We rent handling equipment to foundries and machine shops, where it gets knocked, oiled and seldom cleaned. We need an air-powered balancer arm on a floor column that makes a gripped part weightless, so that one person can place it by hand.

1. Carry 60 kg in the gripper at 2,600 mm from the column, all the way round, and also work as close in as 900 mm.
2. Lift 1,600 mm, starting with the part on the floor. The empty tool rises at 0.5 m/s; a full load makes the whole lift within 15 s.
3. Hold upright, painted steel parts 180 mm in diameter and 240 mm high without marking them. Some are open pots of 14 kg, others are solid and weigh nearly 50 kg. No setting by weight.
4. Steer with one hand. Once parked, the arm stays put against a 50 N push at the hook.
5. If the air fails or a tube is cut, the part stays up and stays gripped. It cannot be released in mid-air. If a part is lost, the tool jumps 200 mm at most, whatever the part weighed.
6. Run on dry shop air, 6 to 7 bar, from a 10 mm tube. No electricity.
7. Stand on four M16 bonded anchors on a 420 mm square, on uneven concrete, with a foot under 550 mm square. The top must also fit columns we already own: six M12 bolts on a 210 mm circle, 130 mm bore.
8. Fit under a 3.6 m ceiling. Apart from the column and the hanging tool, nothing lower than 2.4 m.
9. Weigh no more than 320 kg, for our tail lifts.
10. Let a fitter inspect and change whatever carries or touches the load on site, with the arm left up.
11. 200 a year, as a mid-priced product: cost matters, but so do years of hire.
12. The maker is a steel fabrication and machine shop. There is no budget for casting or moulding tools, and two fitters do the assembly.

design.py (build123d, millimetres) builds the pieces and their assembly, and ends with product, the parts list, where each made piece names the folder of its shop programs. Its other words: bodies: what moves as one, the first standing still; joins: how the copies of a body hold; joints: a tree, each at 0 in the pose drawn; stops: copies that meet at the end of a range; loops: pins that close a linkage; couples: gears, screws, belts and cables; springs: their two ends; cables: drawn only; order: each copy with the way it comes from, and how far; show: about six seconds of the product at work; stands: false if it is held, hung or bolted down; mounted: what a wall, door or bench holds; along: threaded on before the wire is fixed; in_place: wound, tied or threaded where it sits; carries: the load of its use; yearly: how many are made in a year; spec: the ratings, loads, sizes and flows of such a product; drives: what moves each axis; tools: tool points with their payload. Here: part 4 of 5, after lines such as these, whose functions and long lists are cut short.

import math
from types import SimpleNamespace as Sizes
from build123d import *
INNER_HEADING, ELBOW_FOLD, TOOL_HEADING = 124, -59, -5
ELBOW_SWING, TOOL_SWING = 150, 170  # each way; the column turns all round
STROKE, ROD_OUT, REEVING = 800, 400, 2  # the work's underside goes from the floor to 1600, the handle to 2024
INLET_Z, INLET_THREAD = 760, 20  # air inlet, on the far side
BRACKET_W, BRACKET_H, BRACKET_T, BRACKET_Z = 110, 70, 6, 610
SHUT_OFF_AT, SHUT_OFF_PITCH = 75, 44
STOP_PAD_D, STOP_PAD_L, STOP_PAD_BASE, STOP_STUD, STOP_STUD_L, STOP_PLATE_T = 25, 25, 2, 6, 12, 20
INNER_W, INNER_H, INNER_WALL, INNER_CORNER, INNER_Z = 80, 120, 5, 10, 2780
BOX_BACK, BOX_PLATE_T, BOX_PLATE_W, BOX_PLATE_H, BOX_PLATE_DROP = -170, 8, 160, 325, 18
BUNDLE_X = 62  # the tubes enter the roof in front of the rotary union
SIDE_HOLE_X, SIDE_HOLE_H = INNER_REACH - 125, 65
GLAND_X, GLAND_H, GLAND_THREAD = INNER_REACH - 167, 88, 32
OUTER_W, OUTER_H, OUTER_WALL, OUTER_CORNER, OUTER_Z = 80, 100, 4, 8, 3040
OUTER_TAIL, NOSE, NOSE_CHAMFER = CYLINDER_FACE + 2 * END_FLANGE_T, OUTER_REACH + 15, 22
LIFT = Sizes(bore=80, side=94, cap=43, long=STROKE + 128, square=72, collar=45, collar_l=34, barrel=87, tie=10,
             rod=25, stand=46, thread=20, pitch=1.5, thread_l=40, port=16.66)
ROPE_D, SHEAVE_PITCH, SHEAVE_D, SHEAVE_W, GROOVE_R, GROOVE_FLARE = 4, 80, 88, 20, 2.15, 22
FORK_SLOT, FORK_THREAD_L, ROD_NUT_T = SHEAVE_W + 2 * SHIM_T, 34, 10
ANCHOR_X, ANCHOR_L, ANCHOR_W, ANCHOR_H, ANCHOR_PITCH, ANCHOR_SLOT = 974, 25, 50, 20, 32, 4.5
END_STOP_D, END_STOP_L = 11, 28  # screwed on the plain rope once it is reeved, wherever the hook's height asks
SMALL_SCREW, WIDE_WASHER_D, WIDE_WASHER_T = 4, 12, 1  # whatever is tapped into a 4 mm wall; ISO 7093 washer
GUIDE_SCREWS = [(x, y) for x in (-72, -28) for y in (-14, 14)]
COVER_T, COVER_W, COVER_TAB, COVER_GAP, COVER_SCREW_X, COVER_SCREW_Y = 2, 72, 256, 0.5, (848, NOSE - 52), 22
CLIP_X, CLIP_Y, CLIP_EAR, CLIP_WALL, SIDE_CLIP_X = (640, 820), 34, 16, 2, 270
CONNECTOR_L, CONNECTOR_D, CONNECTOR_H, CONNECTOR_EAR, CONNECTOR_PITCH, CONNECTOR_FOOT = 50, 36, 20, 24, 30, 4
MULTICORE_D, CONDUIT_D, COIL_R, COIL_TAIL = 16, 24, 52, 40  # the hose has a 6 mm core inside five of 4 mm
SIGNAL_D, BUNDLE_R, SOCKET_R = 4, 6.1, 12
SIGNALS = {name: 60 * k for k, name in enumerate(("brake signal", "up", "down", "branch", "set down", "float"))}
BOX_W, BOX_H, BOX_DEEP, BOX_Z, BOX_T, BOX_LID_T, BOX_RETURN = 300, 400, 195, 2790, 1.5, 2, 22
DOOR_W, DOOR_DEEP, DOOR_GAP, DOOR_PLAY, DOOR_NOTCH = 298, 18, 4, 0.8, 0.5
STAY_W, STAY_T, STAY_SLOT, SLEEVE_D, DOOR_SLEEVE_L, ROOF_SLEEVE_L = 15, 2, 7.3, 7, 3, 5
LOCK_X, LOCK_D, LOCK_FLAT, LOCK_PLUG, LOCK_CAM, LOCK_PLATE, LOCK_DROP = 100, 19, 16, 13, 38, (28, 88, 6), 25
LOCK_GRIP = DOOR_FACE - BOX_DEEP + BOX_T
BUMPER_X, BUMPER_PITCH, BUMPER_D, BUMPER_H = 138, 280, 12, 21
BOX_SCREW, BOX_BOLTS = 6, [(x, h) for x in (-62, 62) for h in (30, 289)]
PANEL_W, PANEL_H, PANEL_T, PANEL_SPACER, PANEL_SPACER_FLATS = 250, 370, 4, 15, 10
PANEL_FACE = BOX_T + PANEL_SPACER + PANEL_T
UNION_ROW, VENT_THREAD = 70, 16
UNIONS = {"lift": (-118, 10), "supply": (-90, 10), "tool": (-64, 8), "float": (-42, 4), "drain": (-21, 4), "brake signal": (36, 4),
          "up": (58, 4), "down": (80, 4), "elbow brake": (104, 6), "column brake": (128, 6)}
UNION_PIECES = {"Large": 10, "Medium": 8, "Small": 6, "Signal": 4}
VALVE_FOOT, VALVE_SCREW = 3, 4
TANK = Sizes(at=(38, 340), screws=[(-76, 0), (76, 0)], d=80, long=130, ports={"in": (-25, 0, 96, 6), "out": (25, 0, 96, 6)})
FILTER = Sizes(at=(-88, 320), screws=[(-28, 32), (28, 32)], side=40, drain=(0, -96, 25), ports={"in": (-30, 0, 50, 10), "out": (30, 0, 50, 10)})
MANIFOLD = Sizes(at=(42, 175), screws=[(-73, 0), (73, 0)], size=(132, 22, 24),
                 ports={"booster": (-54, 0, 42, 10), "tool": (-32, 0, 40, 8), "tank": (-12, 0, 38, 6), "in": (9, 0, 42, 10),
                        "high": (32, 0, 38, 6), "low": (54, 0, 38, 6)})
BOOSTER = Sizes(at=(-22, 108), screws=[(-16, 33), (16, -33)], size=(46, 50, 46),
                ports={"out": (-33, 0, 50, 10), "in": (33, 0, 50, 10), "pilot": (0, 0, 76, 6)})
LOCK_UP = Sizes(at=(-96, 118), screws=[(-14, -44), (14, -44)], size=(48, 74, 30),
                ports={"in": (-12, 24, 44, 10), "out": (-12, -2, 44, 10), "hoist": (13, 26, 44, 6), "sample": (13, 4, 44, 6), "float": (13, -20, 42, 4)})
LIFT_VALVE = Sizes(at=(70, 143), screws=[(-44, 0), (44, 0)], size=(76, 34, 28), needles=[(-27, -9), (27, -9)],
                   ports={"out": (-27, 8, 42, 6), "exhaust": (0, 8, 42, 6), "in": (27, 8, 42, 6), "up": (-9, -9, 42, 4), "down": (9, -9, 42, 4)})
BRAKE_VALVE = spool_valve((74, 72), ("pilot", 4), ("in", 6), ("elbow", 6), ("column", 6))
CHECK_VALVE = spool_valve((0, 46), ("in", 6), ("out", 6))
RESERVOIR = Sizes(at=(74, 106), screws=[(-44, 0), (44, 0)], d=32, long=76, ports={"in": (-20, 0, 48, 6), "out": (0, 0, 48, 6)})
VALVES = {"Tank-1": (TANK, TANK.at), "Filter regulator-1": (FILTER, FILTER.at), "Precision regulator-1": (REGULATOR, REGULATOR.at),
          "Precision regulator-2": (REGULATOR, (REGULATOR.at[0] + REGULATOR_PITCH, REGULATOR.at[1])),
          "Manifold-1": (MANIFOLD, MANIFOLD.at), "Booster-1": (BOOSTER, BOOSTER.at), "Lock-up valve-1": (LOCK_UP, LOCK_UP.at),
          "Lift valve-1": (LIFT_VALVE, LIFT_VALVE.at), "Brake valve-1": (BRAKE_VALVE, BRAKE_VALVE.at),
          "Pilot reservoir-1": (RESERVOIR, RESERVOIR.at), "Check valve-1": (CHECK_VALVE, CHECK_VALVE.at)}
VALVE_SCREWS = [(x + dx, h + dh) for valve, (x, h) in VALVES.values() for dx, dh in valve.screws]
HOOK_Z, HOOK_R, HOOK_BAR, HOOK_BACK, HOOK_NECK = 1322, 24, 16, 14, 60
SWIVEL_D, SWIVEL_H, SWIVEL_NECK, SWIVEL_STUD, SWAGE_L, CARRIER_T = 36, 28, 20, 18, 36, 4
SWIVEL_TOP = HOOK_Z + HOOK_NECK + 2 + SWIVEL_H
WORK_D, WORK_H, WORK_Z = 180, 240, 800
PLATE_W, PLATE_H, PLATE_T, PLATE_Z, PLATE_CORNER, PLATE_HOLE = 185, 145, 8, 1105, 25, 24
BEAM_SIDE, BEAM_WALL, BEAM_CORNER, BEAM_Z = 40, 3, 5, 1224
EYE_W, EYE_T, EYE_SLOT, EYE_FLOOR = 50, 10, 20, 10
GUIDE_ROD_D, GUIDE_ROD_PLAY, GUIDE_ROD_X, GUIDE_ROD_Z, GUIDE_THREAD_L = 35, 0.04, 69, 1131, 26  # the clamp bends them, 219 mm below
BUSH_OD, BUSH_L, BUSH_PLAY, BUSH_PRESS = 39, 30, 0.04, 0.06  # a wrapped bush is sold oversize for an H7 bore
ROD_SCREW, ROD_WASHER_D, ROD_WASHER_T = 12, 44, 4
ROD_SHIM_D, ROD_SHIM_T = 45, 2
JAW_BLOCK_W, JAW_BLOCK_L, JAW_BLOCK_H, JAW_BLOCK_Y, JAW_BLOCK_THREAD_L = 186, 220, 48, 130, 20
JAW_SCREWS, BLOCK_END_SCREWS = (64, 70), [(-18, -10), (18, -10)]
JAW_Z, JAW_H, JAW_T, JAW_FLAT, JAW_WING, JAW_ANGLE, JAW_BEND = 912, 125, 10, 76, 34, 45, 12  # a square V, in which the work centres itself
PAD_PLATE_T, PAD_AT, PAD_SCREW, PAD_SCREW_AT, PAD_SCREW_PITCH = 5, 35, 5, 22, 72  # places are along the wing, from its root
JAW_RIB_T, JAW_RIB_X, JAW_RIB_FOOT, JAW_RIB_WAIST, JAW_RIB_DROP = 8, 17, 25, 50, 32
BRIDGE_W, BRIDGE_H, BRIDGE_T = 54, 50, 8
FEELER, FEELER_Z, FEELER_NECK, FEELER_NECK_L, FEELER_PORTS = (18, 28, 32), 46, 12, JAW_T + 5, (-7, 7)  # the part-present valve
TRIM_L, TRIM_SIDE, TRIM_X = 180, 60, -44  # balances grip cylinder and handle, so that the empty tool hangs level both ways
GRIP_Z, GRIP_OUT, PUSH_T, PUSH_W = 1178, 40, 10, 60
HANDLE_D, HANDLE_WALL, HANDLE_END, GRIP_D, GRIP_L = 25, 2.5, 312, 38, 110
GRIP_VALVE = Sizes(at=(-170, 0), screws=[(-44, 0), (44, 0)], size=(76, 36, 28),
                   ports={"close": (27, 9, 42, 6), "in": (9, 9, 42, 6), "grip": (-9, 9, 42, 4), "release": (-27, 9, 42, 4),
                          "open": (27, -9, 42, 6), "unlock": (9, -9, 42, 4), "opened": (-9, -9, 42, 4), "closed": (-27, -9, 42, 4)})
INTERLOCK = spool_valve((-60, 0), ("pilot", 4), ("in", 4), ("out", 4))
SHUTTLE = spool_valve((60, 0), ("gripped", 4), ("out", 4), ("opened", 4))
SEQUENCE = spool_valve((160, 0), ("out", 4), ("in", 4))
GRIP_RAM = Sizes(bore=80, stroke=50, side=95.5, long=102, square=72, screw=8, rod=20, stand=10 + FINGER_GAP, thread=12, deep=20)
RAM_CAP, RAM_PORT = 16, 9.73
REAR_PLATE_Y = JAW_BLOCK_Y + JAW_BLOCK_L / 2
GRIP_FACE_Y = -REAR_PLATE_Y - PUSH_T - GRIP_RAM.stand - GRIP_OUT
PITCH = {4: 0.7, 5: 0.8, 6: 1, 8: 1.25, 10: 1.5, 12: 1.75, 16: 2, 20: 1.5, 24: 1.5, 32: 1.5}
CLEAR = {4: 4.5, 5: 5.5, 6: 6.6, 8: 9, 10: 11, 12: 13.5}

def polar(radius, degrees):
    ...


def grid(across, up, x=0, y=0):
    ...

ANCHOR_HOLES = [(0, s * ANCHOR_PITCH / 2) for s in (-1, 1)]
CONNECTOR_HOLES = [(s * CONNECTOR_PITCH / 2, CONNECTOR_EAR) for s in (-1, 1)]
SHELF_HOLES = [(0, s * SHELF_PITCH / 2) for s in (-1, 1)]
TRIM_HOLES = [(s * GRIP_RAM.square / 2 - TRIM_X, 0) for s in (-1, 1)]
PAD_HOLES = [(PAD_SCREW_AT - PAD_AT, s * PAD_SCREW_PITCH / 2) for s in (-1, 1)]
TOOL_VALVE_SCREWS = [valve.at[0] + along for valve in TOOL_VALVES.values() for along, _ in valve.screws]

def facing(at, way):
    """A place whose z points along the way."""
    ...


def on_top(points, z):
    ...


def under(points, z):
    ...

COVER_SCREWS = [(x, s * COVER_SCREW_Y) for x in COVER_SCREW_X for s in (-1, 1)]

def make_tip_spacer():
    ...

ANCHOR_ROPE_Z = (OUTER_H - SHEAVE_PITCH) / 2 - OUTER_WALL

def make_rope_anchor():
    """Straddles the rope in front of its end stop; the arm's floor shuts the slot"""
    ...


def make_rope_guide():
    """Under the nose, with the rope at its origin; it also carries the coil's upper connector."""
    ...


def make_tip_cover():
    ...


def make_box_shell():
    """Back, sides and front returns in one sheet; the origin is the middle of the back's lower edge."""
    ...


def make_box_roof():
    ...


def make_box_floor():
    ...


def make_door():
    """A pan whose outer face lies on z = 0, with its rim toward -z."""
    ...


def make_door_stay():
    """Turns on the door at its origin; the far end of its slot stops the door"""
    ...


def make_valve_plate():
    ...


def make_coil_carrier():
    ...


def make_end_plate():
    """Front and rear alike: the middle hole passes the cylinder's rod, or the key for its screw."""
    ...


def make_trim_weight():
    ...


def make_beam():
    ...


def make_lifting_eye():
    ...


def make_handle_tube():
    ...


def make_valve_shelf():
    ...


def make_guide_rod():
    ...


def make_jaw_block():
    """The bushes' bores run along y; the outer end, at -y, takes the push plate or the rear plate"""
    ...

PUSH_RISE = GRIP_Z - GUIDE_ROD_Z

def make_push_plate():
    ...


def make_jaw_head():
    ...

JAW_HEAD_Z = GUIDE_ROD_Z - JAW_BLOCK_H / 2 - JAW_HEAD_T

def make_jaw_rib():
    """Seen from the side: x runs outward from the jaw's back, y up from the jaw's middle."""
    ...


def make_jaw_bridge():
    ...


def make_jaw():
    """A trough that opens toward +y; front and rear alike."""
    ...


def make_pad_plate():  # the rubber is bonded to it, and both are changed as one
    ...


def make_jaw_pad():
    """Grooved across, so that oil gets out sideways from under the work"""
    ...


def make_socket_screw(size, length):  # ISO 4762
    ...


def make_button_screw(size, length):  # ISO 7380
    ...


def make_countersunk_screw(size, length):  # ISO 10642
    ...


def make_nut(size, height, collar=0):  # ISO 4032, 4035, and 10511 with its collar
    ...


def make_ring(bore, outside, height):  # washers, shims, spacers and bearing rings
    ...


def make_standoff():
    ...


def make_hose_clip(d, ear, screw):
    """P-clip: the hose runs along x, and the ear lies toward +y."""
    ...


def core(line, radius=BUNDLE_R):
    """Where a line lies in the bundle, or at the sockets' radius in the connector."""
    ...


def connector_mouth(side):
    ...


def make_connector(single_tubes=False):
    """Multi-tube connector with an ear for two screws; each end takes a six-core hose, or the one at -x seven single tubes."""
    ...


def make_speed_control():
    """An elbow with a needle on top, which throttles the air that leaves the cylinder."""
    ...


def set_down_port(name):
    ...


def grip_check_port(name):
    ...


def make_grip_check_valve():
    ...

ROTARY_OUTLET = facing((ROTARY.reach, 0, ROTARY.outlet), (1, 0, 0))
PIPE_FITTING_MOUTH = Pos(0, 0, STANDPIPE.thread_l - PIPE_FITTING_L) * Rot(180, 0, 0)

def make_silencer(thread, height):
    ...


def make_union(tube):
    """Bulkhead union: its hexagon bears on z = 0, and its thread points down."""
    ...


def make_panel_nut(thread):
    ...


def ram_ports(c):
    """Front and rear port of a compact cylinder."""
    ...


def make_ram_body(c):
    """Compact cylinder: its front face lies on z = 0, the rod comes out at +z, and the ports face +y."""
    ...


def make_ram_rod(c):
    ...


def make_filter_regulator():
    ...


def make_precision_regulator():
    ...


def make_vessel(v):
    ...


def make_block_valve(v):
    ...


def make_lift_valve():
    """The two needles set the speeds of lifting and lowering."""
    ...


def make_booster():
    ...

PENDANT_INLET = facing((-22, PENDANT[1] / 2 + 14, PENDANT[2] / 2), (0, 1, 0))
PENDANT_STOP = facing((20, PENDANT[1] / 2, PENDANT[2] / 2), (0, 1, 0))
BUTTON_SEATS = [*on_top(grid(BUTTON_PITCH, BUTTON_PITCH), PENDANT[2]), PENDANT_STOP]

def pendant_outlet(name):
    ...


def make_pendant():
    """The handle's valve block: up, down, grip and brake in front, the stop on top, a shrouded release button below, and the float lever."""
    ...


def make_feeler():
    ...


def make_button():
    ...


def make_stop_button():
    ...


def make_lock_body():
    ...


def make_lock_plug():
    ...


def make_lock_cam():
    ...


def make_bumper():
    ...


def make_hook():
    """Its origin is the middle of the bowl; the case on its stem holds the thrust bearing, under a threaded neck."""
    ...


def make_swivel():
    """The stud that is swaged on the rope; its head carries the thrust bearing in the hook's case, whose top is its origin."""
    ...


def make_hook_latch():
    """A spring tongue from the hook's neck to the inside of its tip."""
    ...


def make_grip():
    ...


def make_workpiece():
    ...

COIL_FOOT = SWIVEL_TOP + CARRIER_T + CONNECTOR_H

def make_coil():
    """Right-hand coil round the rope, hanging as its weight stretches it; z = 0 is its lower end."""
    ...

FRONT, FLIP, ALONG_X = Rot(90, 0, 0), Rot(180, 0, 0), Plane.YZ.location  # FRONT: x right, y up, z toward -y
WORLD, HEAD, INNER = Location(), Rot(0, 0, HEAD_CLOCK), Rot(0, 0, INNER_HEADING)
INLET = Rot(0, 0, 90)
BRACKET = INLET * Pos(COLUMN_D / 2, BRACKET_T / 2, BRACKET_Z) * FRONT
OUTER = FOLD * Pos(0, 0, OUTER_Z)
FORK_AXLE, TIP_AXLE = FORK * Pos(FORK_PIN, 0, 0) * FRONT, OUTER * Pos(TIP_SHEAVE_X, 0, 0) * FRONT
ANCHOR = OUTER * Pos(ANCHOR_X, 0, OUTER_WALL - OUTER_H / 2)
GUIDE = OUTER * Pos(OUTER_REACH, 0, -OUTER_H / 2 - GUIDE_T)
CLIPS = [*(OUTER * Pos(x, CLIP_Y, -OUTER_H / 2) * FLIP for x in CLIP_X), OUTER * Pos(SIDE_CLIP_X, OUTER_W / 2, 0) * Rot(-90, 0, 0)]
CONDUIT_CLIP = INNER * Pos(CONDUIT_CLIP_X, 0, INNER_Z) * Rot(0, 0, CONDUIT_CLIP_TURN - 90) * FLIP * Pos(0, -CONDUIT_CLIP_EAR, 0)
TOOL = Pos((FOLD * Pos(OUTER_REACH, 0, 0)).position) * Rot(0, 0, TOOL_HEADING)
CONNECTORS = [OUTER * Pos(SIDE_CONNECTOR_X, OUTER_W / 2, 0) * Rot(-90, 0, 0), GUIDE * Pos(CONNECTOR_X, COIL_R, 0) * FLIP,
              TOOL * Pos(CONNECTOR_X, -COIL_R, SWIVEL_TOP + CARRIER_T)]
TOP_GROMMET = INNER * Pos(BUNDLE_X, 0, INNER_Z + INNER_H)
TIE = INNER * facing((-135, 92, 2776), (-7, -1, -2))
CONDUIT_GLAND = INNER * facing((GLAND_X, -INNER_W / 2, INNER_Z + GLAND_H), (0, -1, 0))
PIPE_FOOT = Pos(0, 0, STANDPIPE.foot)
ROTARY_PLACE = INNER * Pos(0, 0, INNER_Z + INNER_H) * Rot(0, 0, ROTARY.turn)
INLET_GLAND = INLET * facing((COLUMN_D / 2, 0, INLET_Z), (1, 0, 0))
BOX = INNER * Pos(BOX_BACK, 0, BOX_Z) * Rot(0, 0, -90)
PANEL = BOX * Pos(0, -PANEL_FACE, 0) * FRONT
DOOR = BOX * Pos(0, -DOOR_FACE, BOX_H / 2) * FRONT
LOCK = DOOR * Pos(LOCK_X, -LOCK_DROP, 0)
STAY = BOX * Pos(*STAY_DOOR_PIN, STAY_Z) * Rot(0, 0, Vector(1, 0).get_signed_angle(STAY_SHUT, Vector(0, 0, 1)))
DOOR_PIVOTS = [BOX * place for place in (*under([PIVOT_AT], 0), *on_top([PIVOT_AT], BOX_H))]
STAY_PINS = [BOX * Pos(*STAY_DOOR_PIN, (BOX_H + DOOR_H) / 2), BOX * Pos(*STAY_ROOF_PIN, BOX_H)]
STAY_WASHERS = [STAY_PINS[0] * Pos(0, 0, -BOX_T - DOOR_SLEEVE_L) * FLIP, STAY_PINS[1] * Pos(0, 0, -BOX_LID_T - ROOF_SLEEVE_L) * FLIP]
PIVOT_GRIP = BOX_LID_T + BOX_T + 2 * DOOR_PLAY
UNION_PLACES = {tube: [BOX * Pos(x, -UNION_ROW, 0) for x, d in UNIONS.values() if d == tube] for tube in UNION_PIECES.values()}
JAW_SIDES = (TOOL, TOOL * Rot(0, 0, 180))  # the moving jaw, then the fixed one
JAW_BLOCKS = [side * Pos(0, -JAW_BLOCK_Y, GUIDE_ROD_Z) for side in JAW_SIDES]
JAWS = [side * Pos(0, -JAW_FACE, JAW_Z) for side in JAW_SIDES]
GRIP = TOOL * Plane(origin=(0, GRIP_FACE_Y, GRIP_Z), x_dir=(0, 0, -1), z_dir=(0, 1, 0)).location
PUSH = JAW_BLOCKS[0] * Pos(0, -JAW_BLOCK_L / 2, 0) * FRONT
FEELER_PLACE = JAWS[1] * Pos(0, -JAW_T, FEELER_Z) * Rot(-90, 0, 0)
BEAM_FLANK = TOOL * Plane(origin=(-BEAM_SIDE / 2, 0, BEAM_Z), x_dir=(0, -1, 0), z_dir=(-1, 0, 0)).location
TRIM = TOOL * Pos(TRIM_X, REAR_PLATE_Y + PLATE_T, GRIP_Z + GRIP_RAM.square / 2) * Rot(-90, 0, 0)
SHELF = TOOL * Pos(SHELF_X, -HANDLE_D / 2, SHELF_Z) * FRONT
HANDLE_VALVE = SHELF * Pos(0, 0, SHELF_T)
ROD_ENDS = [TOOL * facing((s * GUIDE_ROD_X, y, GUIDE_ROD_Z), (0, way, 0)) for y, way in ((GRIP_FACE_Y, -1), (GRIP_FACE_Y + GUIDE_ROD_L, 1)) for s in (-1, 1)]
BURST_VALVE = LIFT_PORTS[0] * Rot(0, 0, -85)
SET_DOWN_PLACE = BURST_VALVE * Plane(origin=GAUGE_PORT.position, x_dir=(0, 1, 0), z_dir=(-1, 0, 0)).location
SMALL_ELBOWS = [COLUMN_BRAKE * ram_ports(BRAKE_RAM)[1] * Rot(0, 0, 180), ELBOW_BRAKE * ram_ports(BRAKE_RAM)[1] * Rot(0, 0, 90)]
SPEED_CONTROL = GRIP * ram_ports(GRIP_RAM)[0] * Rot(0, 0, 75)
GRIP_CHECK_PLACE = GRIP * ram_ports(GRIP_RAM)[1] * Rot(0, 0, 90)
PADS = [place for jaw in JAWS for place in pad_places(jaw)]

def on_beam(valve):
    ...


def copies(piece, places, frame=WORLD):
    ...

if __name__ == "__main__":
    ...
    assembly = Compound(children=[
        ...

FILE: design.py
        *copies(make_tip_spacer(), [Pos(0, 0, SHEAVE_W / 2), FLIP * Pos(0, 0, SHEAVE_W / 2)], TIP_AXLE),  # Tip spacer
        ANCHOR * make_rope_anchor(),  # Rope anchor-1
        *copies(make_socket_screw(8, 20), under(ANCHOR_HOLES, -OUTER_WALL), ANCHOR),  # Rope anchor screw
        ANCHOR * Pos(ANCHOR_L / 2, 0, ANCHOR_ROPE_Z) * ALONG_X * make_ring(ROPE_D, END_STOP_D, END_STOP_L),  # Rope end stop-1
        GUIDE * make_rope_guide(),  # Rope guide-1
        *copies(make_ring(4.3, WIDE_WASHER_D, WIDE_WASHER_T), under(GUIDE_SCREWS, 0), GUIDE),  # Rope guide washer
        *copies(make_button_screw(SMALL_SCREW, 18), under(GUIDE_SCREWS, -WIDE_WASHER_T), GUIDE),  # Rope guide screw
        OUTER * Pos(NOSE, 0, 0) * make_tip_cover(),  # Tip cover-1
        *copies(make_button_screw(SMALL_SCREW, 6), on_top(COVER_SCREWS, OUTER_H / 2 + COVER_T), OUTER),  # Tip cover screw
        *copies(make_hose_clip(MULTICORE_D, CLIP_EAR, SMALL_SCREW), CLIPS),  # Hose clip
        *copies(make_button_screw(SMALL_SCREW, 6), [clip * Pos(0, CLIP_EAR, CLIP_WALL) for clip in CLIPS]),  # Hose clip screw
        CONNECTORS[0] * make_connector(single_tubes=True),  # Inlet connector-1
        *copies(make_connector(), CONNECTORS[1:]),  # Connector
        *copies(make_socket_screw(SMALL_SCREW, 8), [place * hole for place in CONNECTORS[::2] for hole in on_top(CONNECTOR_HOLES, CONNECTOR_FOOT)]),  # Connector screw
        *copies(make_socket_screw(SMALL_SCREW, 12), on_top(CONNECTOR_HOLES, CONNECTOR_FOOT), CONNECTORS[1]),  # Long connector screw
        Pos(TOOL.position) * Pos(0, 0, COIL_FOOT) * make_coil(),  # Coiled hose-1
        # ---- control box
        BOX * make_box_shell(),  # Box shell-1
        BOX * make_box_floor(),  # Box floor-1
        BOX * Pos(0, 0, BOX_H - BOX_LID_T) * make_box_roof(),  # Box roof-1
        *copies(make_socket_screw(BOX_SCREW, 16), under(BOX_BOLTS, -PANEL_FACE - BOX_PLATE_T), PANEL),  # Box screw
        *copies(make_standoff(), on_top(BOX_BOLTS, -PANEL_T - PANEL_SPACER), PANEL),  # Plate spacer
        PANEL * Pos(0, 0, -PANEL_T) * make_valve_plate(),  # Valve plate-1
        *copies(make_socket_screw(BOX_SCREW, 10), on_top(BOX_BOLTS, 0), PANEL),  # Valve plate screw
        PANEL * Pos(*TANK.at) * make_vessel(TANK),  # Tank-1
        PANEL * Pos(*FILTER.at) * make_filter_regulator(),  # Filter regulator-1
        *copies(make_precision_regulator(), [Pos(*VALVES[f"Precision regulator-{k}"][1]) for k in (1, 2)], PANEL),  # Precision regulator
        PANEL * Pos(*MANIFOLD.at) * make_block_valve(MANIFOLD),  # Manifold-1
        PANEL * Pos(*BOOSTER.at) * make_booster(),  # Booster-1

        PANEL * Pos(*LOCK_UP.at) * make_block_valve(LOCK_UP),  # Lock-up valve-1
        PANEL * Pos(*LIFT_VALVE.at) * make_lift_valve(),  # Lift valve-1
        PANEL * Pos(*BRAKE_VALVE.at) * make_block_valve(BRAKE_VALVE),  # Brake valve-1
        PANEL * Pos(*RESERVOIR.at) * make_vessel(RESERVOIR),  # Pilot reservoir-1
        PANEL * Pos(*CHECK_VALVE.at) * make_block_valve(CHECK_VALVE),  # Check valve-1
        *copies(make_socket_screw(VALVE_SCREW, 8), on_top(VALVE_SCREWS, VALVE_FOOT), PANEL),  # Valve screw
        *copies(make_union(10), [place * FLIP for place in UNION_PLACES[10]]),  # Large union
        *copies(make_union(8), [place * FLIP for place in UNION_PLACES[8]]),  # Medium union
        *copies(make_union(6), [place * FLIP for place in UNION_PLACES[6]]),  # Small union
        *copies(make_union(4), [place * FLIP for place in UNION_PLACES[4]]),  # Signal union
        *copies(make_panel_nut(18), [place * Pos(0, 0, BOX_LID_T) for place in UNION_PLACES[10]]),  # Large union nut
        *copies(make_panel_nut(16), [place * Pos(0, 0, BOX_LID_T) for place in UNION_PLACES[8]]),  # Medium union nut
        *copies(make_panel_nut(14), [place * Pos(0, 0, BOX_LID_T) for place in UNION_PLACES[6]]),  # Small union nut
        *copies(make_panel_nut(12), [place * Pos(0, 0, BOX_LID_T) for place in UNION_PLACES[4]]),  # Signal union nut
        BOX * Pos(0, -UNION_ROW, 0) * FLIP * make_silencer(VENT_THREAD, 22),  # Box vent-1
        BOX * Pos(0, -UNION_ROW, BOX_LID_T) * make_panel_nut(VENT_THREAD),  # Box vent nut-1
        DOOR * make_door(),  # Door-1
        *copies(make_ring(4.3, 9, DOOR_PLAY), [pivot * Pos(0, 0, -deep) for deep in (BOX_LID_T + DOOR_PLAY, PIVOT_GRIP) for pivot in DOOR_PIVOTS]),  # Pivot washer
        *copies(make_button_screw(4, 12), [*DOOR_PIVOTS, STAY_PINS[0]]),  # Pivot screw
        STAY * make_door_stay(),  # Door stay-1
        STAY_PINS[1] * make_button_screw(4, 16),  # Stay screw-1
        STAY_WASHERS[0] * FLIP * make_ring(4.3, SLEEVE_D, DOOR_SLEEVE_L),  # Door sleeve-1
        STAY_WASHERS[1] * FLIP * make_ring(4.3, SLEEVE_D, ROOF_SLEEVE_L),  # Roof sleeve-1
        *copies(make_ring(4.3, WIDE_WASHER_D, WIDE_WASHER_T), STAY_WASHERS),  # Stay washer
        *copies(make_nut(4, 3.2, 1.8), [*(pivot * Pos(0, 0, -PIVOT_GRIP) * FLIP for pivot in DOOR_PIVOTS), *(washer * Pos(0, 0, WIDE_WASHER_T) for washer in STAY_WASHERS)]),  # Door nut
        *copies(make_bumper(), [Pos(BUMPER_X, s * BUMPER_PITCH / 2, -BOX_T) for s in (-1, 1)], DOOR),  # Door bumper
        LOCK * make_lock_body(),  # Lock body-1
        LOCK * make_lock_plug(),  # Lock plug-1
        LOCK * Pos(0, 0, -BOX_T) * FLIP * make_panel_nut(LOCK_D),  # Lock nut-1
        LOCK * Pos(0, 0, -LOCK_GRIP) * FLIP * make_lock_cam(),  # Lock cam-1
        LOCK * Pos(0, 0, -LOCK_GRIP - 2) * FLIP * make_button_screw(5, 8),  # Lock cam screw-1
        # ---- hook and gripper
        TOOL * Pos(0, 0, SWIVEL_TOP) * make_swivel(),  # Swivel-1
        TOOL * Pos(0, 0, SWIVEL_TOP) * make_coil_carrier(),  # Coil carrier-1
        TOOL * Pos(0, 0, SWIVEL_TOP + CARRIER_T) * make_nut(SWIVEL_NECK, ROD_NUT_T),  # Swivel nut-1
        TOOL * Pos(0, 0, HOOK_Z) * make_hook(),  # Hook-1
        TOOL * Pos(0, 0, HOOK_Z) * make_hook_latch(),  # Hook latch-1
        TOOL * Pos(-EYE_T / 2, 0, BEAM_Z + BEAM_SIDE / 2) * ALONG_X * make_lifting_eye(),  # Lifting eye-1
        TOOL * Pos(0, REAR_PLATE_Y, BEAM_Z) * FRONT * make_beam(),  # Beam-1
        *copies(make_end_plate(), [Pos(0, y + PLATE_T, PLATE_Z) * FRONT for y in (GRIP_FACE_Y, REAR_PLATE_Y)], TOOL),  # End plate
        TRIM * make_trim_weight(),  # Trim weight-1
        *copies(make_socket_screw(GRIP_RAM.screw, 70), on_top(TRIM_HOLES, TRIM_SIDE), TRIM),  # Trim weight screw
        TOOL * Pos(BEAM_SIDE / 2, 0, BEAM_Z) * ALONG_X * make_handle_tube(),  # Handle tube-1
        TOOL * Pos(HANDLE_END + 4 - GRIP_L, 0, BEAM_Z) * ALONG_X * make_grip(),  # Grip-1
        SHELF * make_valve_shelf(),  # Valve shelf-1
        HANDLE_VALVE * make_pendant(),  # Handle valve-1
        *copies(make_button(), BUTTON_SEATS[:4], HANDLE_VALVE),  # Button
        HANDLE_VALVE * PENDANT_STOP * make_stop_button(),  # Stop button-1
        *copies(make_socket_screw(5, 12), under(SHELF_HOLES, 0), SHELF),  # Handle valve screw
        on_beam(GRIP_VALVE) * make_block_valve(GRIP_VALVE),  # Grip valve-1
        on_beam(INTERLOCK) * make_block_valve(INTERLOCK),  # Interlock valve-1
        on_beam(SHUTTLE) * make_block_valve(SHUTTLE),  # Shuttle valve-1
        on_beam(SEQUENCE) * make_block_valve(SEQUENCE),  # Sequence valve-1
        *copies(make_socket_screw(VALVE_SCREW, 8), [Pos(-y, 0, VALVE_FOOT) for y in TOOL_VALVE_SCREWS], BEAM_FLANK),  # Tool valve screw
        *copies(make_guide_rod(), [end * FLIP for end in ROD_ENDS[:2]]),  # Guide rod
        *copies(make_ring(GUIDE_ROD_D + 0.1, ROD_SHIM_D, ROD_SHIM_T), [end * FLIP for end in ROD_ENDS[2:]]),  # Guide rod shim
        *copies(make_ring(CLEAR[ROD_SCREW], ROD_WASHER_D, ROD_WASHER_T), ROD_ENDS),  # Guide rod washer
        *copies(make_socket_screw(ROD_SCREW, 25), [end * Pos(0, 0, ROD_WASHER_T) for end in ROD_ENDS]),  # Guide rod screw
        *copies(make_jaw_block(), JAW_BLOCKS),  # Jaw block
        *copies(make_ring(GUIDE_ROD_D + BUSH_PLAY, BUSH_OD + BUSH_PRESS, BUSH_L), [block * facing((x * GUIDE_ROD_X, s * JAW_BLOCK_L / 2, 0), (0, -s, 0)) for block in JAW_BLOCKS for s in (-1, 1) for x in (-1, 1)]),  # Bush
        PUSH * make_push_plate(),  # Push plate-1
        *copies(make_countersunk_screw(8, 25), on_top(BLOCK_END_SCREWS, PUSH_T), PUSH),  # Push plate screw
        PUSH * Pos(0, PUSH_RISE, 0) * FLIP * make_socket_screw(GRIP_RAM.thread, 25),  # Grip rod screw-1
        *copies(make_socket_screw(8, 25), [facing((x, -JAW_BLOCK_L / 2 - PLATE_T, z), (0, -1, 0)) for x, z in BLOCK_END_SCREWS], JAW_BLOCKS[1]),  # Rear block screw
        GRIP * make_ram_body(GRIP_RAM),  # Grip cylinder-1
        GRIP * Pos(0, 0, GRIP_OUT) * make_ram_rod(GRIP_RAM),  # Grip rod-1
        *copies(make_socket_screw(GRIP_RAM.screw, 110), under(grid(GRIP_RAM.square, GRIP_RAM.square), -GRIP_RAM.long), GRIP),  # Grip cylinder screw
        GRIP_CHECK_PLACE * make_grip_check_valve(),  # Grip check valve-1
        SPEED_CONTROL * make_speed_control(),  # Grip speed control-1
        *copies(make_jaw_head(), [side * Pos(0, -JAW_BLOCK_Y, JAW_HEAD_Z) for side in JAW_SIDES]),  # Jaw head
        *copies(make_socket_screw(8, 25), [side * hole for side in JAW_SIDES for hole in under(grid(*JAW_SCREWS, 0, -JAW_BLOCK_Y), JAW_HEAD_Z)]),  # Jaw head screw
        *copies(make_jaw_rib(), [jaw * Pos(s * JAW_RIB_X + JAW_RIB_T / 2, -JAW_T, 0) * Rot(0, 0, -90) * FRONT for jaw in JAWS for s in (-1, 1)]),  # Jaw rib
        *copies(make_jaw_bridge(), [jaw * Pos(0, -JAW_T - JAW_RIB_FOOT, 0) * FRONT for jaw in JAWS]),  # Jaw bridge
        *copies(make_jaw(), JAWS),  # Jaw
        *copies(make_ring(10.5, 20, JAW_RIB_FOOT), [jaw * Pos(0, -JAW_T, 0) * FRONT for jaw in JAWS]),  # Jaw sleeve
        *copies(make_button_screw(10, 60), [jaw * facing((0, 0, 0), (0, 1, 0)) for jaw in JAWS]),  # Jaw bolt
        *copies(make_nut(10, 8.4, 3), [jaw * Pos(0, -JAW_T - JAW_RIB_FOOT - BRIDGE_T, 0) * FRONT for jaw in JAWS]),  # Jaw nut
        *copies(make_pad_plate(), PADS),  # Pad plate
        *copies(make_jaw_pad(), [pad * Pos(0, 0, PAD_PLATE_T) for pad in PADS]),  # Jaw pad
        *copies(make_button_screw(PAD_SCREW, 14), [pad * hole for pad in PADS for hole in under(PAD_HOLES, -JAW_T)]),  # Pad screw
        FEELER_PLACE * make_feeler(),  # Part-present valve-1
        FEELER_PLACE * Pos(0, 0, JAW_T) * make_panel_nut(FEELER_NECK),  # Part-present nut-1
        TOOL * Pos(0, 0, WORK_Z) * make_workpiece(),  # Workpiece-1
    ])


# ================================================================ words for the product
X, Y, Z, MINUS_X, MINUS_Y, MINUS_Z = (1, 0, 0), (0, 1, 0), (0, 0, 1), (-1, 0, 0), (0, -1, 0), (0, 0, -1)


def point(frame, *at):
    return [round(v, 3) for v in (frame * Pos(*(at or (0, 0, 0)))).position]


def way(frame, along=Z):
    return [round(v, 6) for v in (frame * Pos(*along)).position - frame.position]


def some(piece, first, last=None):
    """Copies 1 to first of a piece, or first to last."""
    return [f"{piece}-{k}" for k in (range(first, last + 1) if last else range(1, first + 1))]


def one(*pieces):
    return [f"{piece}-1" for piece in pieces]


def put(what, frame=None, along=Z, travel=40):
    step = {"put": [what] if isinstance(what, str) else what}
    return {**step, "from": way(frame, along), "travel": travel} if frame is not None else step


def each(names, frame, along=Z, travel=40):
    return [put(name, frame, along, travel) for name in names]


def joined(how, first, *others):
    return [[first, other, how] for other in others]


def made(piece, material, finish):
    return {piece: {"folder": piece.lower().replace(" ", "_").replace("-", "_"), "material": material, "finish": finish}}


def unit(name, material, finish, grams, *threads, **more):
    return {"bought": name, "material": material, "finish": finish, "grams": grams, **({"threads": list(threads)} if threads else {}), **more}


def thread(male, d, pitch, start, end):
    return {"male": male, "d": d, "pitch": pitch, "from": list(start), "to": list(end)}


def stud(d, pitch, length):
    return thread(True, d, pitch, (0, 0, 0), (0, 0, -length))


def nut_thread(d, pitch, length):
    return thread(False, d, pitch, (0, 0, 0), (0, 0, length))


def ram_pieces(role, c, acting, body_grams, rod_grams):
    name = f"compact air cylinder {c.bore} x {c.stroke}, {acting}, through holes, inside thread M{c.thread}"
    ports = [thread(False, RAM_PORT, 0.907, point(p), point(p, 0, 0, -7.5)) for p in ram_ports(c)]
    return {f"{role} cylinder": unit(name, "aluminium", "aluminium", body_grams, *ports),
            f"{role} rod": unit(name, "stainless steel", "stainless steel", rod_grams, thread(False, c.thread, PITCH[c.thread], (0, 0, c.stand), (0, 0, c.stand - c.deep)))}


def swivel_pieces(role, p, code, km, cup, cone, seal, nut, washer):
    bearing = f"taper roller bearing {code}, {p.bore} x {p.od} x {p.wide}"
    return {f"{role} cup": unit(bearing, "bearing steel 100Cr6", "ground steel", cup), f"{role} cone": unit(bearing, "bearing steel 100Cr6", "ground steel", cone),
            f"{role} seal": unit(f"rotary shaft seal {p.land} x {p.seal_od} x {p.seal_w}, type A, nbr", "rubber", "black rubber", seal),
            f"{role} nut": unit(f"bearing lock nut KM{km}, M{p.bore} x {p.pitch}", "steel", "blackened steel", nut, nut_thread(p.bore, p.pitch, p.nut_t)),
            f"{role} tab washer": unit(f"tab washer MB{km}", "steel", "bare steel", washer)}


def union_pieces(role, grams, nut_grams):
    tube = UNION_PIECES[role]
    size = tube + 8
    return {f"{role} union": unit(f"push-in bulkhead union M{size} x 1, {tube} mm tube, 10 bar", "brass", "nickel", grams, stud(size, 1, 18)),
            f"{role} union nut": unit(f"hex lock nut M{size}x1", "brass", "nickel", nut_grams, nut_thread(size, 1, 4))}


def union_copies(what):
    """Each union's or nut's copy, with its place across the box."""
    return {f"{role} {what}-{k}": x for role, tube in UNION_PIECES.items() for k, x in enumerate((x for x, d in UNIONS.values() if d == tube), 1)}


def hinge(name, on, moves, frame, limits=None, **more):
    return {"name": name, "type": "hinge", "on": on, "moves": moves, "at": point(frame), "axis": way(frame), **({"range": limits} if limits else {}), **more}


def slide(name, on, moves, frame, limits, **more):
    return {"name": name, "type": "slide", "on": on, "moves": moves, "at": point(frame), "axis": way(frame), "range": limits, **more}


def sheave_steps(k, axle):
    rings = [[f"Sheave {ring} ring-{2 * k - side}" for ring in ("outer", "inner")] for side in (1, 0)]
    return {"group": f"sheave {k}", "steps": [put(f"Sheave-{k}"), put(rings[0], axle, Z, 20), put(f"Support ring-{k}", axle, MINUS_Z, 20), put(rings[1], axle, MINUS_Z, 20)]}


def jaw_steps(k):
    side, block, pads = JAW_SIDES[k - 1], f"Jaw block-{k}", (2 * k - 1, 2 * k)
    return [{"group": f"jaw arm {k}", "steps": [put(f"Jaw head-{k}"), put(some("Jaw rib", 2 * k - 1, 2 * k), side, MINUS_Z), put(f"Jaw bridge-{k}", side, MINUS_Y)]},
            *({"group": f"pad {n}", "steps": [put(f"Pad plate-{n}"), put(f"Jaw pad-{n}", PADS[n - 1])]} for n in pads),
            {"group": f"jaw plate {k}", "steps": [
                put(f"Jaw-{k}"), *(put(f"@pad {n}", PADS[n - 1]) for n in pads), *(put(some("Pad screw", 2 * n - 1, 2 * n), PADS[n - 1], MINUS_Z) for n in pads),
                *([put("Part-present valve-1", side, MINUS_Y), put("Part-present nut-1", side, Y)] if k == 2 else [])]},
            {"group": f"jaw {k}", "steps": [
                put(block), put(some("Bush", 4 * k - 3, 4 * k - 2), side, MINUS_Y), put(some("Bush", 4 * k - 1, 4 * k), side, Y),
                *([put("Push plate-1", side, MINUS_Y), put(some("Push plate screw", 2), side, MINUS_Y)] if k == 1 else []),
                put(f"@jaw arm {k}", side, MINUS_Z), put(some("Jaw head screw", 4 * k - 3, 4 * k), side, MINUS_Z),
                put(f"Jaw sleeve-{k}", side, Y), put(f"@jaw plate {k}", side, Y, 80), put(f"Jaw bolt-{k}", side, Y, 80), put(f"Jaw nut-{k}", side, MINUS_Y)]}]


STEEL, STRONG, INOX, LIGHT = "mild steel S235", "structural steel S355", "stainless steel 304", "aluminium 6061-T6"
ORANGE, YELLOW, ZINC, BLACK = "#d9821a paint", "#f2be14 paint", "zinc steel", "blackened steel"
MADE = [
    (STEEL, ORANGE, "Base plate", "Base rib", "Column tube", "Inlet bracket", "Gusset", "Flange", "Root plate", "Box plate", "Stop plate", "Elbow cap",
     "Hand hole cover"),
    (STRONG, ORANGE, "Head housing", "Elbow housing", "Inner arm"),
    (STRONG, "black paint", "Brake block"),
    (STRONG, YELLOW, "Outer arm", "Elbow stop lug"),
    (STEEL, YELLOW, "Saddle", "Elbow hood", "Elbow hood rim", "Arm flange", "Tip cover", "Catch cover", "Lifting eye", "Beam", "End plate", "Handle tube", "Valve shelf", "Jaw head", "Jaw rib",
     "Jaw bridge", "Jaw", "Trim weight"),
    (STEEL, ZINC, "Head cap", "Standpipe", "Cylinder plate", "Rope anchor", "Tip spacer", "Valve plate", "Push plate"),
    (STEEL, BLACK, "Caliper jaw", "Coil carrier", "Pad plate"),
    (STRONG, "blackened steel, phosphated", "Main disc", "Elbow disc"),
    ("spring steel", BLACK, "Caliper leaf"),
    ("wear steel 450 HB", BLACK, "Pawl"),
    ("alloy steel 42CrMo4", "ground steel", "Main spindle", "Elbow spindle"),
    ("steel C45", ZINC, "Sheave", "Column plunger", "Elbow plunger"),
    ("steel C45", BLACK, "Tip pin", "Carriage pin"),
    ("alloy steel 42CrMo4", "chrome", "Guide rod"),
    (LIGHT, "anodised aluminium", "Caliper body", "Carriage", "Jaw block"),
    (LIGHT, "black anodised aluminium", "Brake guide"),
    (INOX, "stainless steel", "Box shell", "Box floor", "Box roof", "Door", "Door stay"),
    ("acetal (POM)", "black plastic", "Rope guide"),
    ("rubber NBR", "black rubber", "Jaw pad"),
]
STANDARD = {
    "ISO4032 M16": ["Anchor nut"], "ISO4017 M16x50": ["Jack screw"], "ISO4035 M16": ["Jack nut"],
    "ISO4017 M12x50": ["Flange bolt"], "ISO4032 M12": ["Flange nut"], "ISO7089 M12": ["Flange washer"],
    "ISO4035 M20x1.5": ["Rod nut", "Swivel nut"], "ISO7040 M10": ["Jaw nut"], "ISO10511 M4": ["Door nut"], "NYLON M4": ["Pivot washer"],
    "ISO4762 M4x8": ["Valve screw", "Tool valve screw", "Connector screw"], "ISO4762 M4x10": ["Head cap screw"], "ISO4762 M4x12": ["Long connector screw"],
    "ISO4762 M5x10": ["Shut-off screw"], "ISO4762 M5x12": ["Handle valve screw"],
    "ISO4762 M6x10": ["Valve plate screw"], "ISO4762 M6x16": ["Box screw"], "ISO4762 M6x75": ["Column brake screw", "Elbow brake screw"],
    "ISO4762 M8x16": ["Leaf screw"], "ISO4762 M8x20": ["Rope anchor screw"], "ISO4762 M8x70": ["Trim weight screw"],
    "ISO4762 M8x25": ["Collar screw", "Caliper jaw screw", "Arm flange screw", "Rear block screw", "Jaw head screw"],
    "ISO4762 M8x110": ["Grip cylinder screw"], "ISO4762 M10x20": ["Column plunger screw", "Elbow plunger screw"],
    "ISO4762 M10x35": ["Saddle screw"], "ISO4762 M12x25": ["Grip rod screw", "Guide rod screw"], "ISO4762 M12x35": ["Root screw"],
    "ISO7380 M4x6": ["Tip cover screw", "Hose clip screw", "Catch cover screw"], "ISO7380 M4x12": ["Pivot screw"], "ISO7380 M4x16": ["Stay screw"],
    "ISO7380 M4x18": ["Rope guide screw"], "ISO7380 M5x8": ["Lock cam screw", "Hand hole screw", "Conduit clip screw"], "ISO7380 M5x14": ["Pad screw"],
    "ISO7380 M10x60": ["Jaw bolt"], "ISO10642 M5x12": ["Elbow cap screw"], "ISO10642 M6x16": ["Elbow disc screw"], "ISO10642 M8x25": ["Push plate screw"],
    "ISO10642 M10x25": ["Cylinder screw"], "BEARING 6002": ["Sheave outer ring", "Sheave inner ring"],
}
LIFT_NAME = f"tie-rod air cylinder {LIFT.bore} x {STROKE}, low friction, 2721 N pull at 6 bar"
HOOK_NAME, LOCK_NAME = "swivel safety hook 250 kg with thrust bearing and swage stud for 4 mm rope", "flat cabinet lock 28 x 88 with key plug"
ROLLER_NAME = "nylon-tyred ball-bearing roller 26 x 8 on M6 stud"
PENDANT_NAME = ("pneumatic pendant valve block, 10 bar: hold-to-run up and down buttons and float lever (the buttons cut the lever off), grip button, "
                "shrouded release button, latched brake button, latching mushroom stop that vents them all")
ROTARY_NAME = "rotary air union, banjo type, inside thread M16 x 1.5 with O-ring, 10 mm push-in outlet, 10 bar"
BUFFER_NAME = f"polyurethane stop buffer {STOP_PAD_D} x {STOP_PAD_L}, stud M{STOP_STUD} x {STOP_STUD_L}"
PAYLOAD_N, ROPE_N, LIFT_N = 590, 980, 2260  # 60 kg in the jaws; the same with gripper and hook; the rod's pull at its limit of 5 bar
LIFT_RANGE = [-ROD_OUT, STROKE - ROD_OUT]
ELBOW_RANGE = [s * ELBOW_SWING - ELBOW_FOLD for s in (-1, 1)]


# ================================================================ rope and air lines
def via(body, frame, *points):
    return [(body, (frame * Pos(*p)).position) for p in points]


def out_of(body, mouth, clear):
    """From inside a fitting, straight out to the first corner."""
    return via(body, mouth, (0, 0, -8), (0, 0, 0), (0, 0, clear))


def into(body, mouth, clear):
    return out_of(body, mouth, clear)[::-1]


def rounded(d, *legs):
    """A line along the legs' corners, each rounded as widely as there is room, as a list of (body, place, direction)."""
    bodies, corners = zip(*(corner for leg in legs for corner in leg))
    runs = [b - a for a, b in zip(corners, corners[1:])]
    ways = [run.normalized() for run in runs]
    lean = [0, *((u - v).length / (u + v).length for u, v in zip(ways, ways[1:])), 0]
    room = [run.length / (a + b + 1e-9) for run, a, b in zip(runs, lean, lean[1:])]
    line = [(bodies[0], corners[0], ways[0])]
    for k, (u, v) in enumerate(zip(ways, ways[1:]), 1):
        radius = min(0.96 * room[k - 1], 0.96 * room[k], WIDEST_BEND * d)
        reach = radius * lean[k]
        if reach > 2:
            crown = corners[k] + (v - u).normalized() * radius * (math.hypot(1, lean[k]) - 1)
            line += [(bodies[k], corners[k] - u * reach, u), (bodies[k], crown, (u + v).normalized()), (bodies[k], corners[k] + v * reach, v)]
        else:
            line.append((bodies[k], corners[k], (u + v).normalized()))
    return [*line, (bodies[-1], corners[-1], ways[-1])]


def back(line):
    return [(body, at, -along) for body, at, along in line[::-1]]


def strand(bundle, frame, place):
    """A tube that keeps its place in a bundle, which starts along the frame's z."""
    line, offset = [], Vector(way(frame, (*place, 0)))
    for (_, _, last), (body, at, along) in zip([bundle[0], *bundle], bundle):
        offset = offset - (last + along) * (offset.dot(along) / (1 + last.dot(along)))
        line.append((body, at + offset, along))
    return line


def led_on(d, line, clear, *legs):
    """The line, carried straight on to a first corner and then along the legs."""
    body, at, along = line[-1]
    return line + rounded(d, [(body, at), (body, at + along * clear)], *legs)[1:]


def tube(d, finish, first, *lines):
    """Along the lines, which join end to end."""
    through = first + [station for line in lines for station in line[1:]]
    return {"d": d, "finish": finish, "through": [[body, [round(v, 2) for v in at], [round(v, 4) for v in along]] for body, at, along in through]}


def hose(d, finish, *legs):
    return tube(d, finish, rounded(d, *legs))


def union(line, inside=False):
    place = BOX * Pos(UNIONS[line][0], -UNION_ROW, 0)
    return place * Pos(0, 0, 18) if inside else place * Pos(0, 0, -12) * FLIP


def port(valve, name):
    kind, (x, h) = VALVES[valve]
    return PANEL * Pos(x, h, 0) * Pos(*kind.ports[name][:3])


def elbow_mouth(place, tube):
    return place * facing((2 * tube + 7, 0, tube + 7), X)


def tool_port(valve, name):
    return on_beam(valve) * Pos(*valve.ports[name][:3])


def handle_port(name):
    return HANDLE_VALVE * pendant_outlet(name)


def root_loop(line, clear, reach, *corners):
    """From the line's union under the box, through the tie and round the arm's flank to the grommet in its roof."""
    return back(led_on(UNIONS[line][1], strand(ROOT_LOOP, TOP_GROMMET, LANES[line]), clear, via(ARM, INNER, *corners), into(ARM, union(line), reach)))


def down_lane(lane, z):
    return via(ARM, TOP_GROMMET, (*lane, 0), (*lane, z - INNER_Z - INNER_H))


def side_exit(x, z, before, after):
    """Across the arm, and out through the grommet in its flank."""
    x, z = SIDE_HOLE_X + x, INNER_Z + SIDE_HOLE_H + z
    return via(ARM, INNER, *((x, INNER_W / 2 + y, z) for y in (-before, -INNER_WALL, 0, after)))


def to_conduit(line, finish, *lead):
    return tube(UNIONS[line][1], finish, root_loop(line, *lead), strand(ARM_RUN, TOP_GROMMET, core(line)))


def clip_mouth(clip, d, side):
    return clip * Pos(6 * side, 0, d / 2 + CLIP_WALL) * Rot(0, 90 * side, 0)


def to_connector(d, finish, line, lead):
    """On through the clip on the outer arm's flank, and into the line's socket."""
    socket_mouth = CONNECTORS[0] * connector_mouth(-1) * Pos(*core(line, SOCKET_R))
    return tube(d, finish, led_on(d, lead, 40, into(FOREARM, socket_mouth, 28)))


def from_set_down_valve(name, line, finish, clear):
    """Along the outer arm's flank, to its place among the tubes from the conduit."""
    return to_connector(SIGNAL_D, finish, line, rounded(SIGNAL_D, out_of(FOREARM, SET_DOWN_PLACE * set_down_port(name), clear),
                                                        via(FOREARM, FLANK_CLIP * Pos(*core(line)), (0, 0, 8), (0, 0, 0))))


def from_conduit(line, finish):
    return to_connector(UNIONS[line][1], finish, line, back(strand(ELBOW_LOOP, FLANK_CLIP, core(line))))


def in_box(d, finish, start, clear, end, reach, *corners):
    return hose(d, finish, out_of(ARM, start, clear), via(ARM, PANEL, *corners), into(ARM, end, reach))


def on_tool(d, finish, start, clear, end, reach, *corners):
    return hose(d, finish, out_of("gripper", start, clear), via("gripper", TOOL, *corners), into("gripper", end, reach))


ARM, FOREARM, WIDEST_BEND = "inner arm", "outer arm", 9
RED, BLUE, PALE, STRAW, DARK = "#e0402e plastic", "#2f6fc0 plastic", "#d5e3e8 plastic", "#e4dca0 plastic", "black plastic"
# Where each tube lies in the top grommet; the tool's air and its signals keep together round CORE_LANE
CORE_LANE = polar(5.5, 38)
LANES = {"supply": polar(8.6, 180), "lift": polar(8.6, 256), "elbow brake": polar(10.6, 124),
         **{line: tuple(a + b for a, b in zip(CORE_LANE, core(line))) for line in ("tool", *SIGNALS)}}
SHUT_OFF_OUTLET = BRACKET * Pos(SHUT_OFF_AT, 0, BRACKET_T) * facing((0, 17, 26), Y)
FILTER_DRAIN = PANEL * Pos(*FILTER.at) * facing(FILTER.drain, (0, -1, 0))
FLANK_CLIP = clip_mouth(CLIPS[2], MULTICORE_D, -1)
CONDUIT_END = INNER * facing((1490, 233, 2793), (-1, -6, 14))
# The three bundles: from the top grommet to the tie under the box; through the inner arm; from the outer arm's flank to the conduit
ROOT_LOOP = rounded(28, via(ARM, TOP_GROMMET, (0, 0, 0), (0, 0, 68)), via(ARM, INNER, (-45, 95, 2988), (-39, 252, 2900)), via(ARM, TIE, (0, 0, -55), (0, 0, 3)))
ARM_RUN = rounded(MULTICORE_D, down_lane(CORE_LANE, 2858), via(ARM, INNER, (GLAND_X - 200, 18, 2868)), via(ARM, CONDUIT_GLAND, (0, 0, -58), (0, 0, -10), (0, 0, 20)))
ELBOW_LOOP = rounded(MULTICORE_D, via(FOREARM, FLANK_CLIP, (0, 0, 0), (0, 0, 29)), via(FOREARM, INNER, (1707, 73, 3041)), via(ARM, INNER, (1750, 100, 2850)),
                     into(ARM, CONDUIT_END, 106))
SUPPLY_LEAVES = 7  # stations of the root loop before the grommet, at which the supply tube turns off to the rotary union
ELBOW_BRAKE_LINE = tube(6, STRAW, root_loop("elbow brake", 43, 36),
                        rounded(6, down_lane(LANES["elbow brake"], 2815), via(ARM, INNER, (1000, 9, 2815)), side_exit(-8, 6, 31, 33),
                                via(ARM, INNER, (1101, 109, 2846), (1122, -57, 3040), (1256, 137, 2907)), into(ARM, elbow_mouth(SMALL_ELBOWS[1], 6), 26)))
SLEEVE = {"d": 12, "finish": DARK, "through": ELBOW_BRAKE_LINE["through"][-15:-4]}

ROPE = {"d": ROPE_D, "finish": "stainless steel", "through": [
    ["outer arm", point(ANCHOR, ANCHOR_L / 2 + END_STOP_L, 0, ANCHOR_ROPE_Z), way(OUTER, MINUS_X)],
    ["outer arm", point(ANCHOR, -ANCHOR_L / 2, 0, ANCHOR_ROPE_Z), way(OUTER, MINUS_X)],
    *(["carriage", point(FORK_AXLE, *polar(SHEAVE_PITCH / 2, a), 0), way(FORK_AXLE, (*polar(1, a - 90), 0))] for a in range(270, 89, -45)),
    *(["outer arm", point(TIP_AXLE, *polar(SHEAVE_PITCH / 2, a), 0), way(TIP_AXLE, (*polar(1, a - 90), 0))] for a in (90, 45, 0)),
    ["outer arm", point(GUIDE), MINUS_Z], ["swivel", point(TOOL, 0, 0, SWIVEL_TOP + SWIVEL_STUD + 2), MINUS_Z]]}

# The machine is all air: no electrics, no board. One supply rail: dry shop air at 6 to 7 bar, set to 6, 340 Nl/min at full hook speed.
# The rope pulls 227 N a bar: the tool balances at 1.7 bar, with the pot at 2.3, with 60 kg at 4.3. Gripping and releasing never change that pressure.
#   supply        shut-off valve, up the column, standpipe, rotary union, filter regulator, manifold
#   lift          lock-up valve's common port, both arms' loops, burst valve, rod side of the lift cylinder; at rest this air is shut in
#   up            while the button is held, the lift valve throttles air in from the "high" regulator through the check valve:
#                 5 bar, the overload limit of 125 %; 0.5 m/s empty, 0.14 m/s with 60 kg
#   down          while the button is held, it throttles air out through the "low" regulator: 1.5 bar, which keeps the rope taut;
#                 0.17 m/s empty, about 0.5 m/s with 60 kg. The lift valve's override lowers a load without air
#   float         at rest the lock-up valve joins the reservoir and the booster's dome to the cylinder, so that they always have its pressure.
#                 After the lever has been held for 2 s it shuts them off and joins the booster instead: the load is weightless, and is moved by hand.
#                 Letting go, or pressing up or down, ends that at once
#   tool          manifold, conduit, six-core hose, coil, stop button; from there to the other buttons and the grip valve
#   grip          sets the grip valve, which stays set. The check valve in the cylinder's port keeps the jaws shut whatever becomes of the air,
#                 and the two speed controls hold the jaw to 50 mm/s
#   ready         feeds "up" and "float": only with open jaws, or by the sequence valve (4.5 bar of clamp) and the part-present valve
#   set down      the set-down valve passes the tool's air once the lift cylinder has been below 1.8 bar for 1 s, that is, with the part supported
#   release       resets the grip valve and unlocks the check valve, but passes the interlock valve only with "set down"
#   brake signal  handle valve to the normally open brake valve, which feeds both brake cylinders from the tank; the tank has a check valve
# Every signal acts by pressure. A cut tube, the stop button, the shut-off valve and a lost supply all leave the lift's air shut in and the jaws shut,
# the last three put the brakes on, and the air's return moves no load. The burst valve shuts if the lift tube fails.
# A lost part ends "up" and "float". If it had 35 kg or more, the pawl catches the carriage, and the tool rises 140 mm at most;
# after a lighter one the excess-flow valve in the cylinder's vent shuts, and the air behind the piston cushions the rise.
CABLES = [
    ROPE,
    # from the inlet up the column to the standpipe, and from the rotary union into the bundle
    hose(10, RED, out_of("frame", PIPE_FOOT * PIPE_FITTING_MOUTH, 200), via("frame", INLET, (0, 0, INLET_Z)),
         via("frame", INLET_GLAND, (0, 0, -12), (0, 0, 26), (0, 0, 59)), via("frame", INLET, (167, -10, 721)), into("frame", SHUT_OFF_OUTLET, 10)),
    tube(10, RED, led_on(10, root_loop("supply", 15, 78, (-174, 94, 2766))[:-SUPPLY_LEAVES], 55, into(ARM, ROTARY_PLACE * ROTARY_OUTLET, 26))),
    # from the box to the cylinders, and through the inner arm to the conduit
    tube(10, RED, root_loop("lift", 10, 80),
         rounded(10, down_lane(LANES["lift"], 2832), via(ARM, INNER, (BUNDLE_X + 100, -14, 2832)), side_exit(5, -7, 54, 38),
                 via(ARM, INNER, (1259, 77, 2838), (1000, 100, 2911)), via(FOREARM, INNER, (1324, -128, 3027)), into(FOREARM, elbow_mouth(BURST_VALVE, 10), 21))),
    hose(6, RED, out_of(ARM, union("column brake"), 37), into(ARM, elbow_mouth(SMALL_ELBOWS[0], 6), 22)),
    ELBOW_BRAKE_LINE, SLEEVE,
    to_conduit("tool", PALE, 13, 78, (-165, 73, 2757)), to_conduit("brake signal", BLUE, 35, 18), to_conduit("up", BLUE, 9, 19),
    to_conduit("down", PALE, 10, 20), to_conduit("float", PALE, 11, 21),
    hose(4, PALE, out_of(ARM, union("drain"), 20)),
    hose(CONDUIT_D, DARK, out_of(ARM, CONDUIT_GLAND * Pos(0, 0, 26), 81),
         via(ARM, clip_mouth(CONDUIT_CLIP, CONDUIT_D, 1), (0, 0, 160), (0, 0, 0)), via(ARM, clip_mouth(CONDUIT_CLIP, CONDUIT_D, -1), (0, 0, 0), (0, 0, 44)),
         via(ARM, INNER, (1266, 81, 2819), (1258, 230, 2918), (1310, 383, 2776)), via(ARM, CONDUIT_END, (0, 0, -176), (0, 0, 0))),
    from_conduit("tool", PALE), from_conduit("brake signal", BLUE), from_conduit("up", BLUE), from_conduit("down", PALE), from_conduit("float", PALE),
    from_set_down_valve("in", "branch", PALE, 31), from_set_down_valve("out", "set down", RED, 10),
    # along the outer arm to the coil, from the coil to the handle, and from the handle to the gripper's valves
    hose(MULTICORE_D, DARK, out_of(FOREARM, CONNECTORS[0] * connector_mouth(1), 40), via(FOREARM, OUTER, (520, 58, -60)),
         via(FOREARM, clip_mouth(CLIPS[0], MULTICORE_D, -1), (0, 0, 44)), via(FOREARM, clip_mouth(CLIPS[1], MULTICORE_D, 1), (0, 0, 44)),
         into(FOREARM, CONNECTORS[1] * connector_mouth(-1), 70)),
    on_tool(MULTICORE_D, DARK, CONNECTORS[2] * connector_mouth(-1), 45, HANDLE_VALVE * PENDANT_INLET, 71, (-219, -132, 1276), (-46, -160, 1443)),
    on_tool(6, PALE, handle_port("air"), 8, tool_port(GRIP_VALVE, "in"), 56, (-26, -108, 1249)),
    on_tool(4, BLUE, handle_port("grip"), 6, tool_port(GRIP_VALVE, "grip"), 30, (-59, -138, 1261)),
    on_tool(6, RED, tool_port(GRIP_VALVE, "close"), 26, GRIP_CHECK_PLACE * grip_check_port("in"), 27, (-99, -318, 1231)),
    on_tool(6, PALE, tool_port(GRIP_VALVE, "open"), 25, elbow_mouth(SPEED_CONTROL, 6), 23, (-103, -330, 1225)),
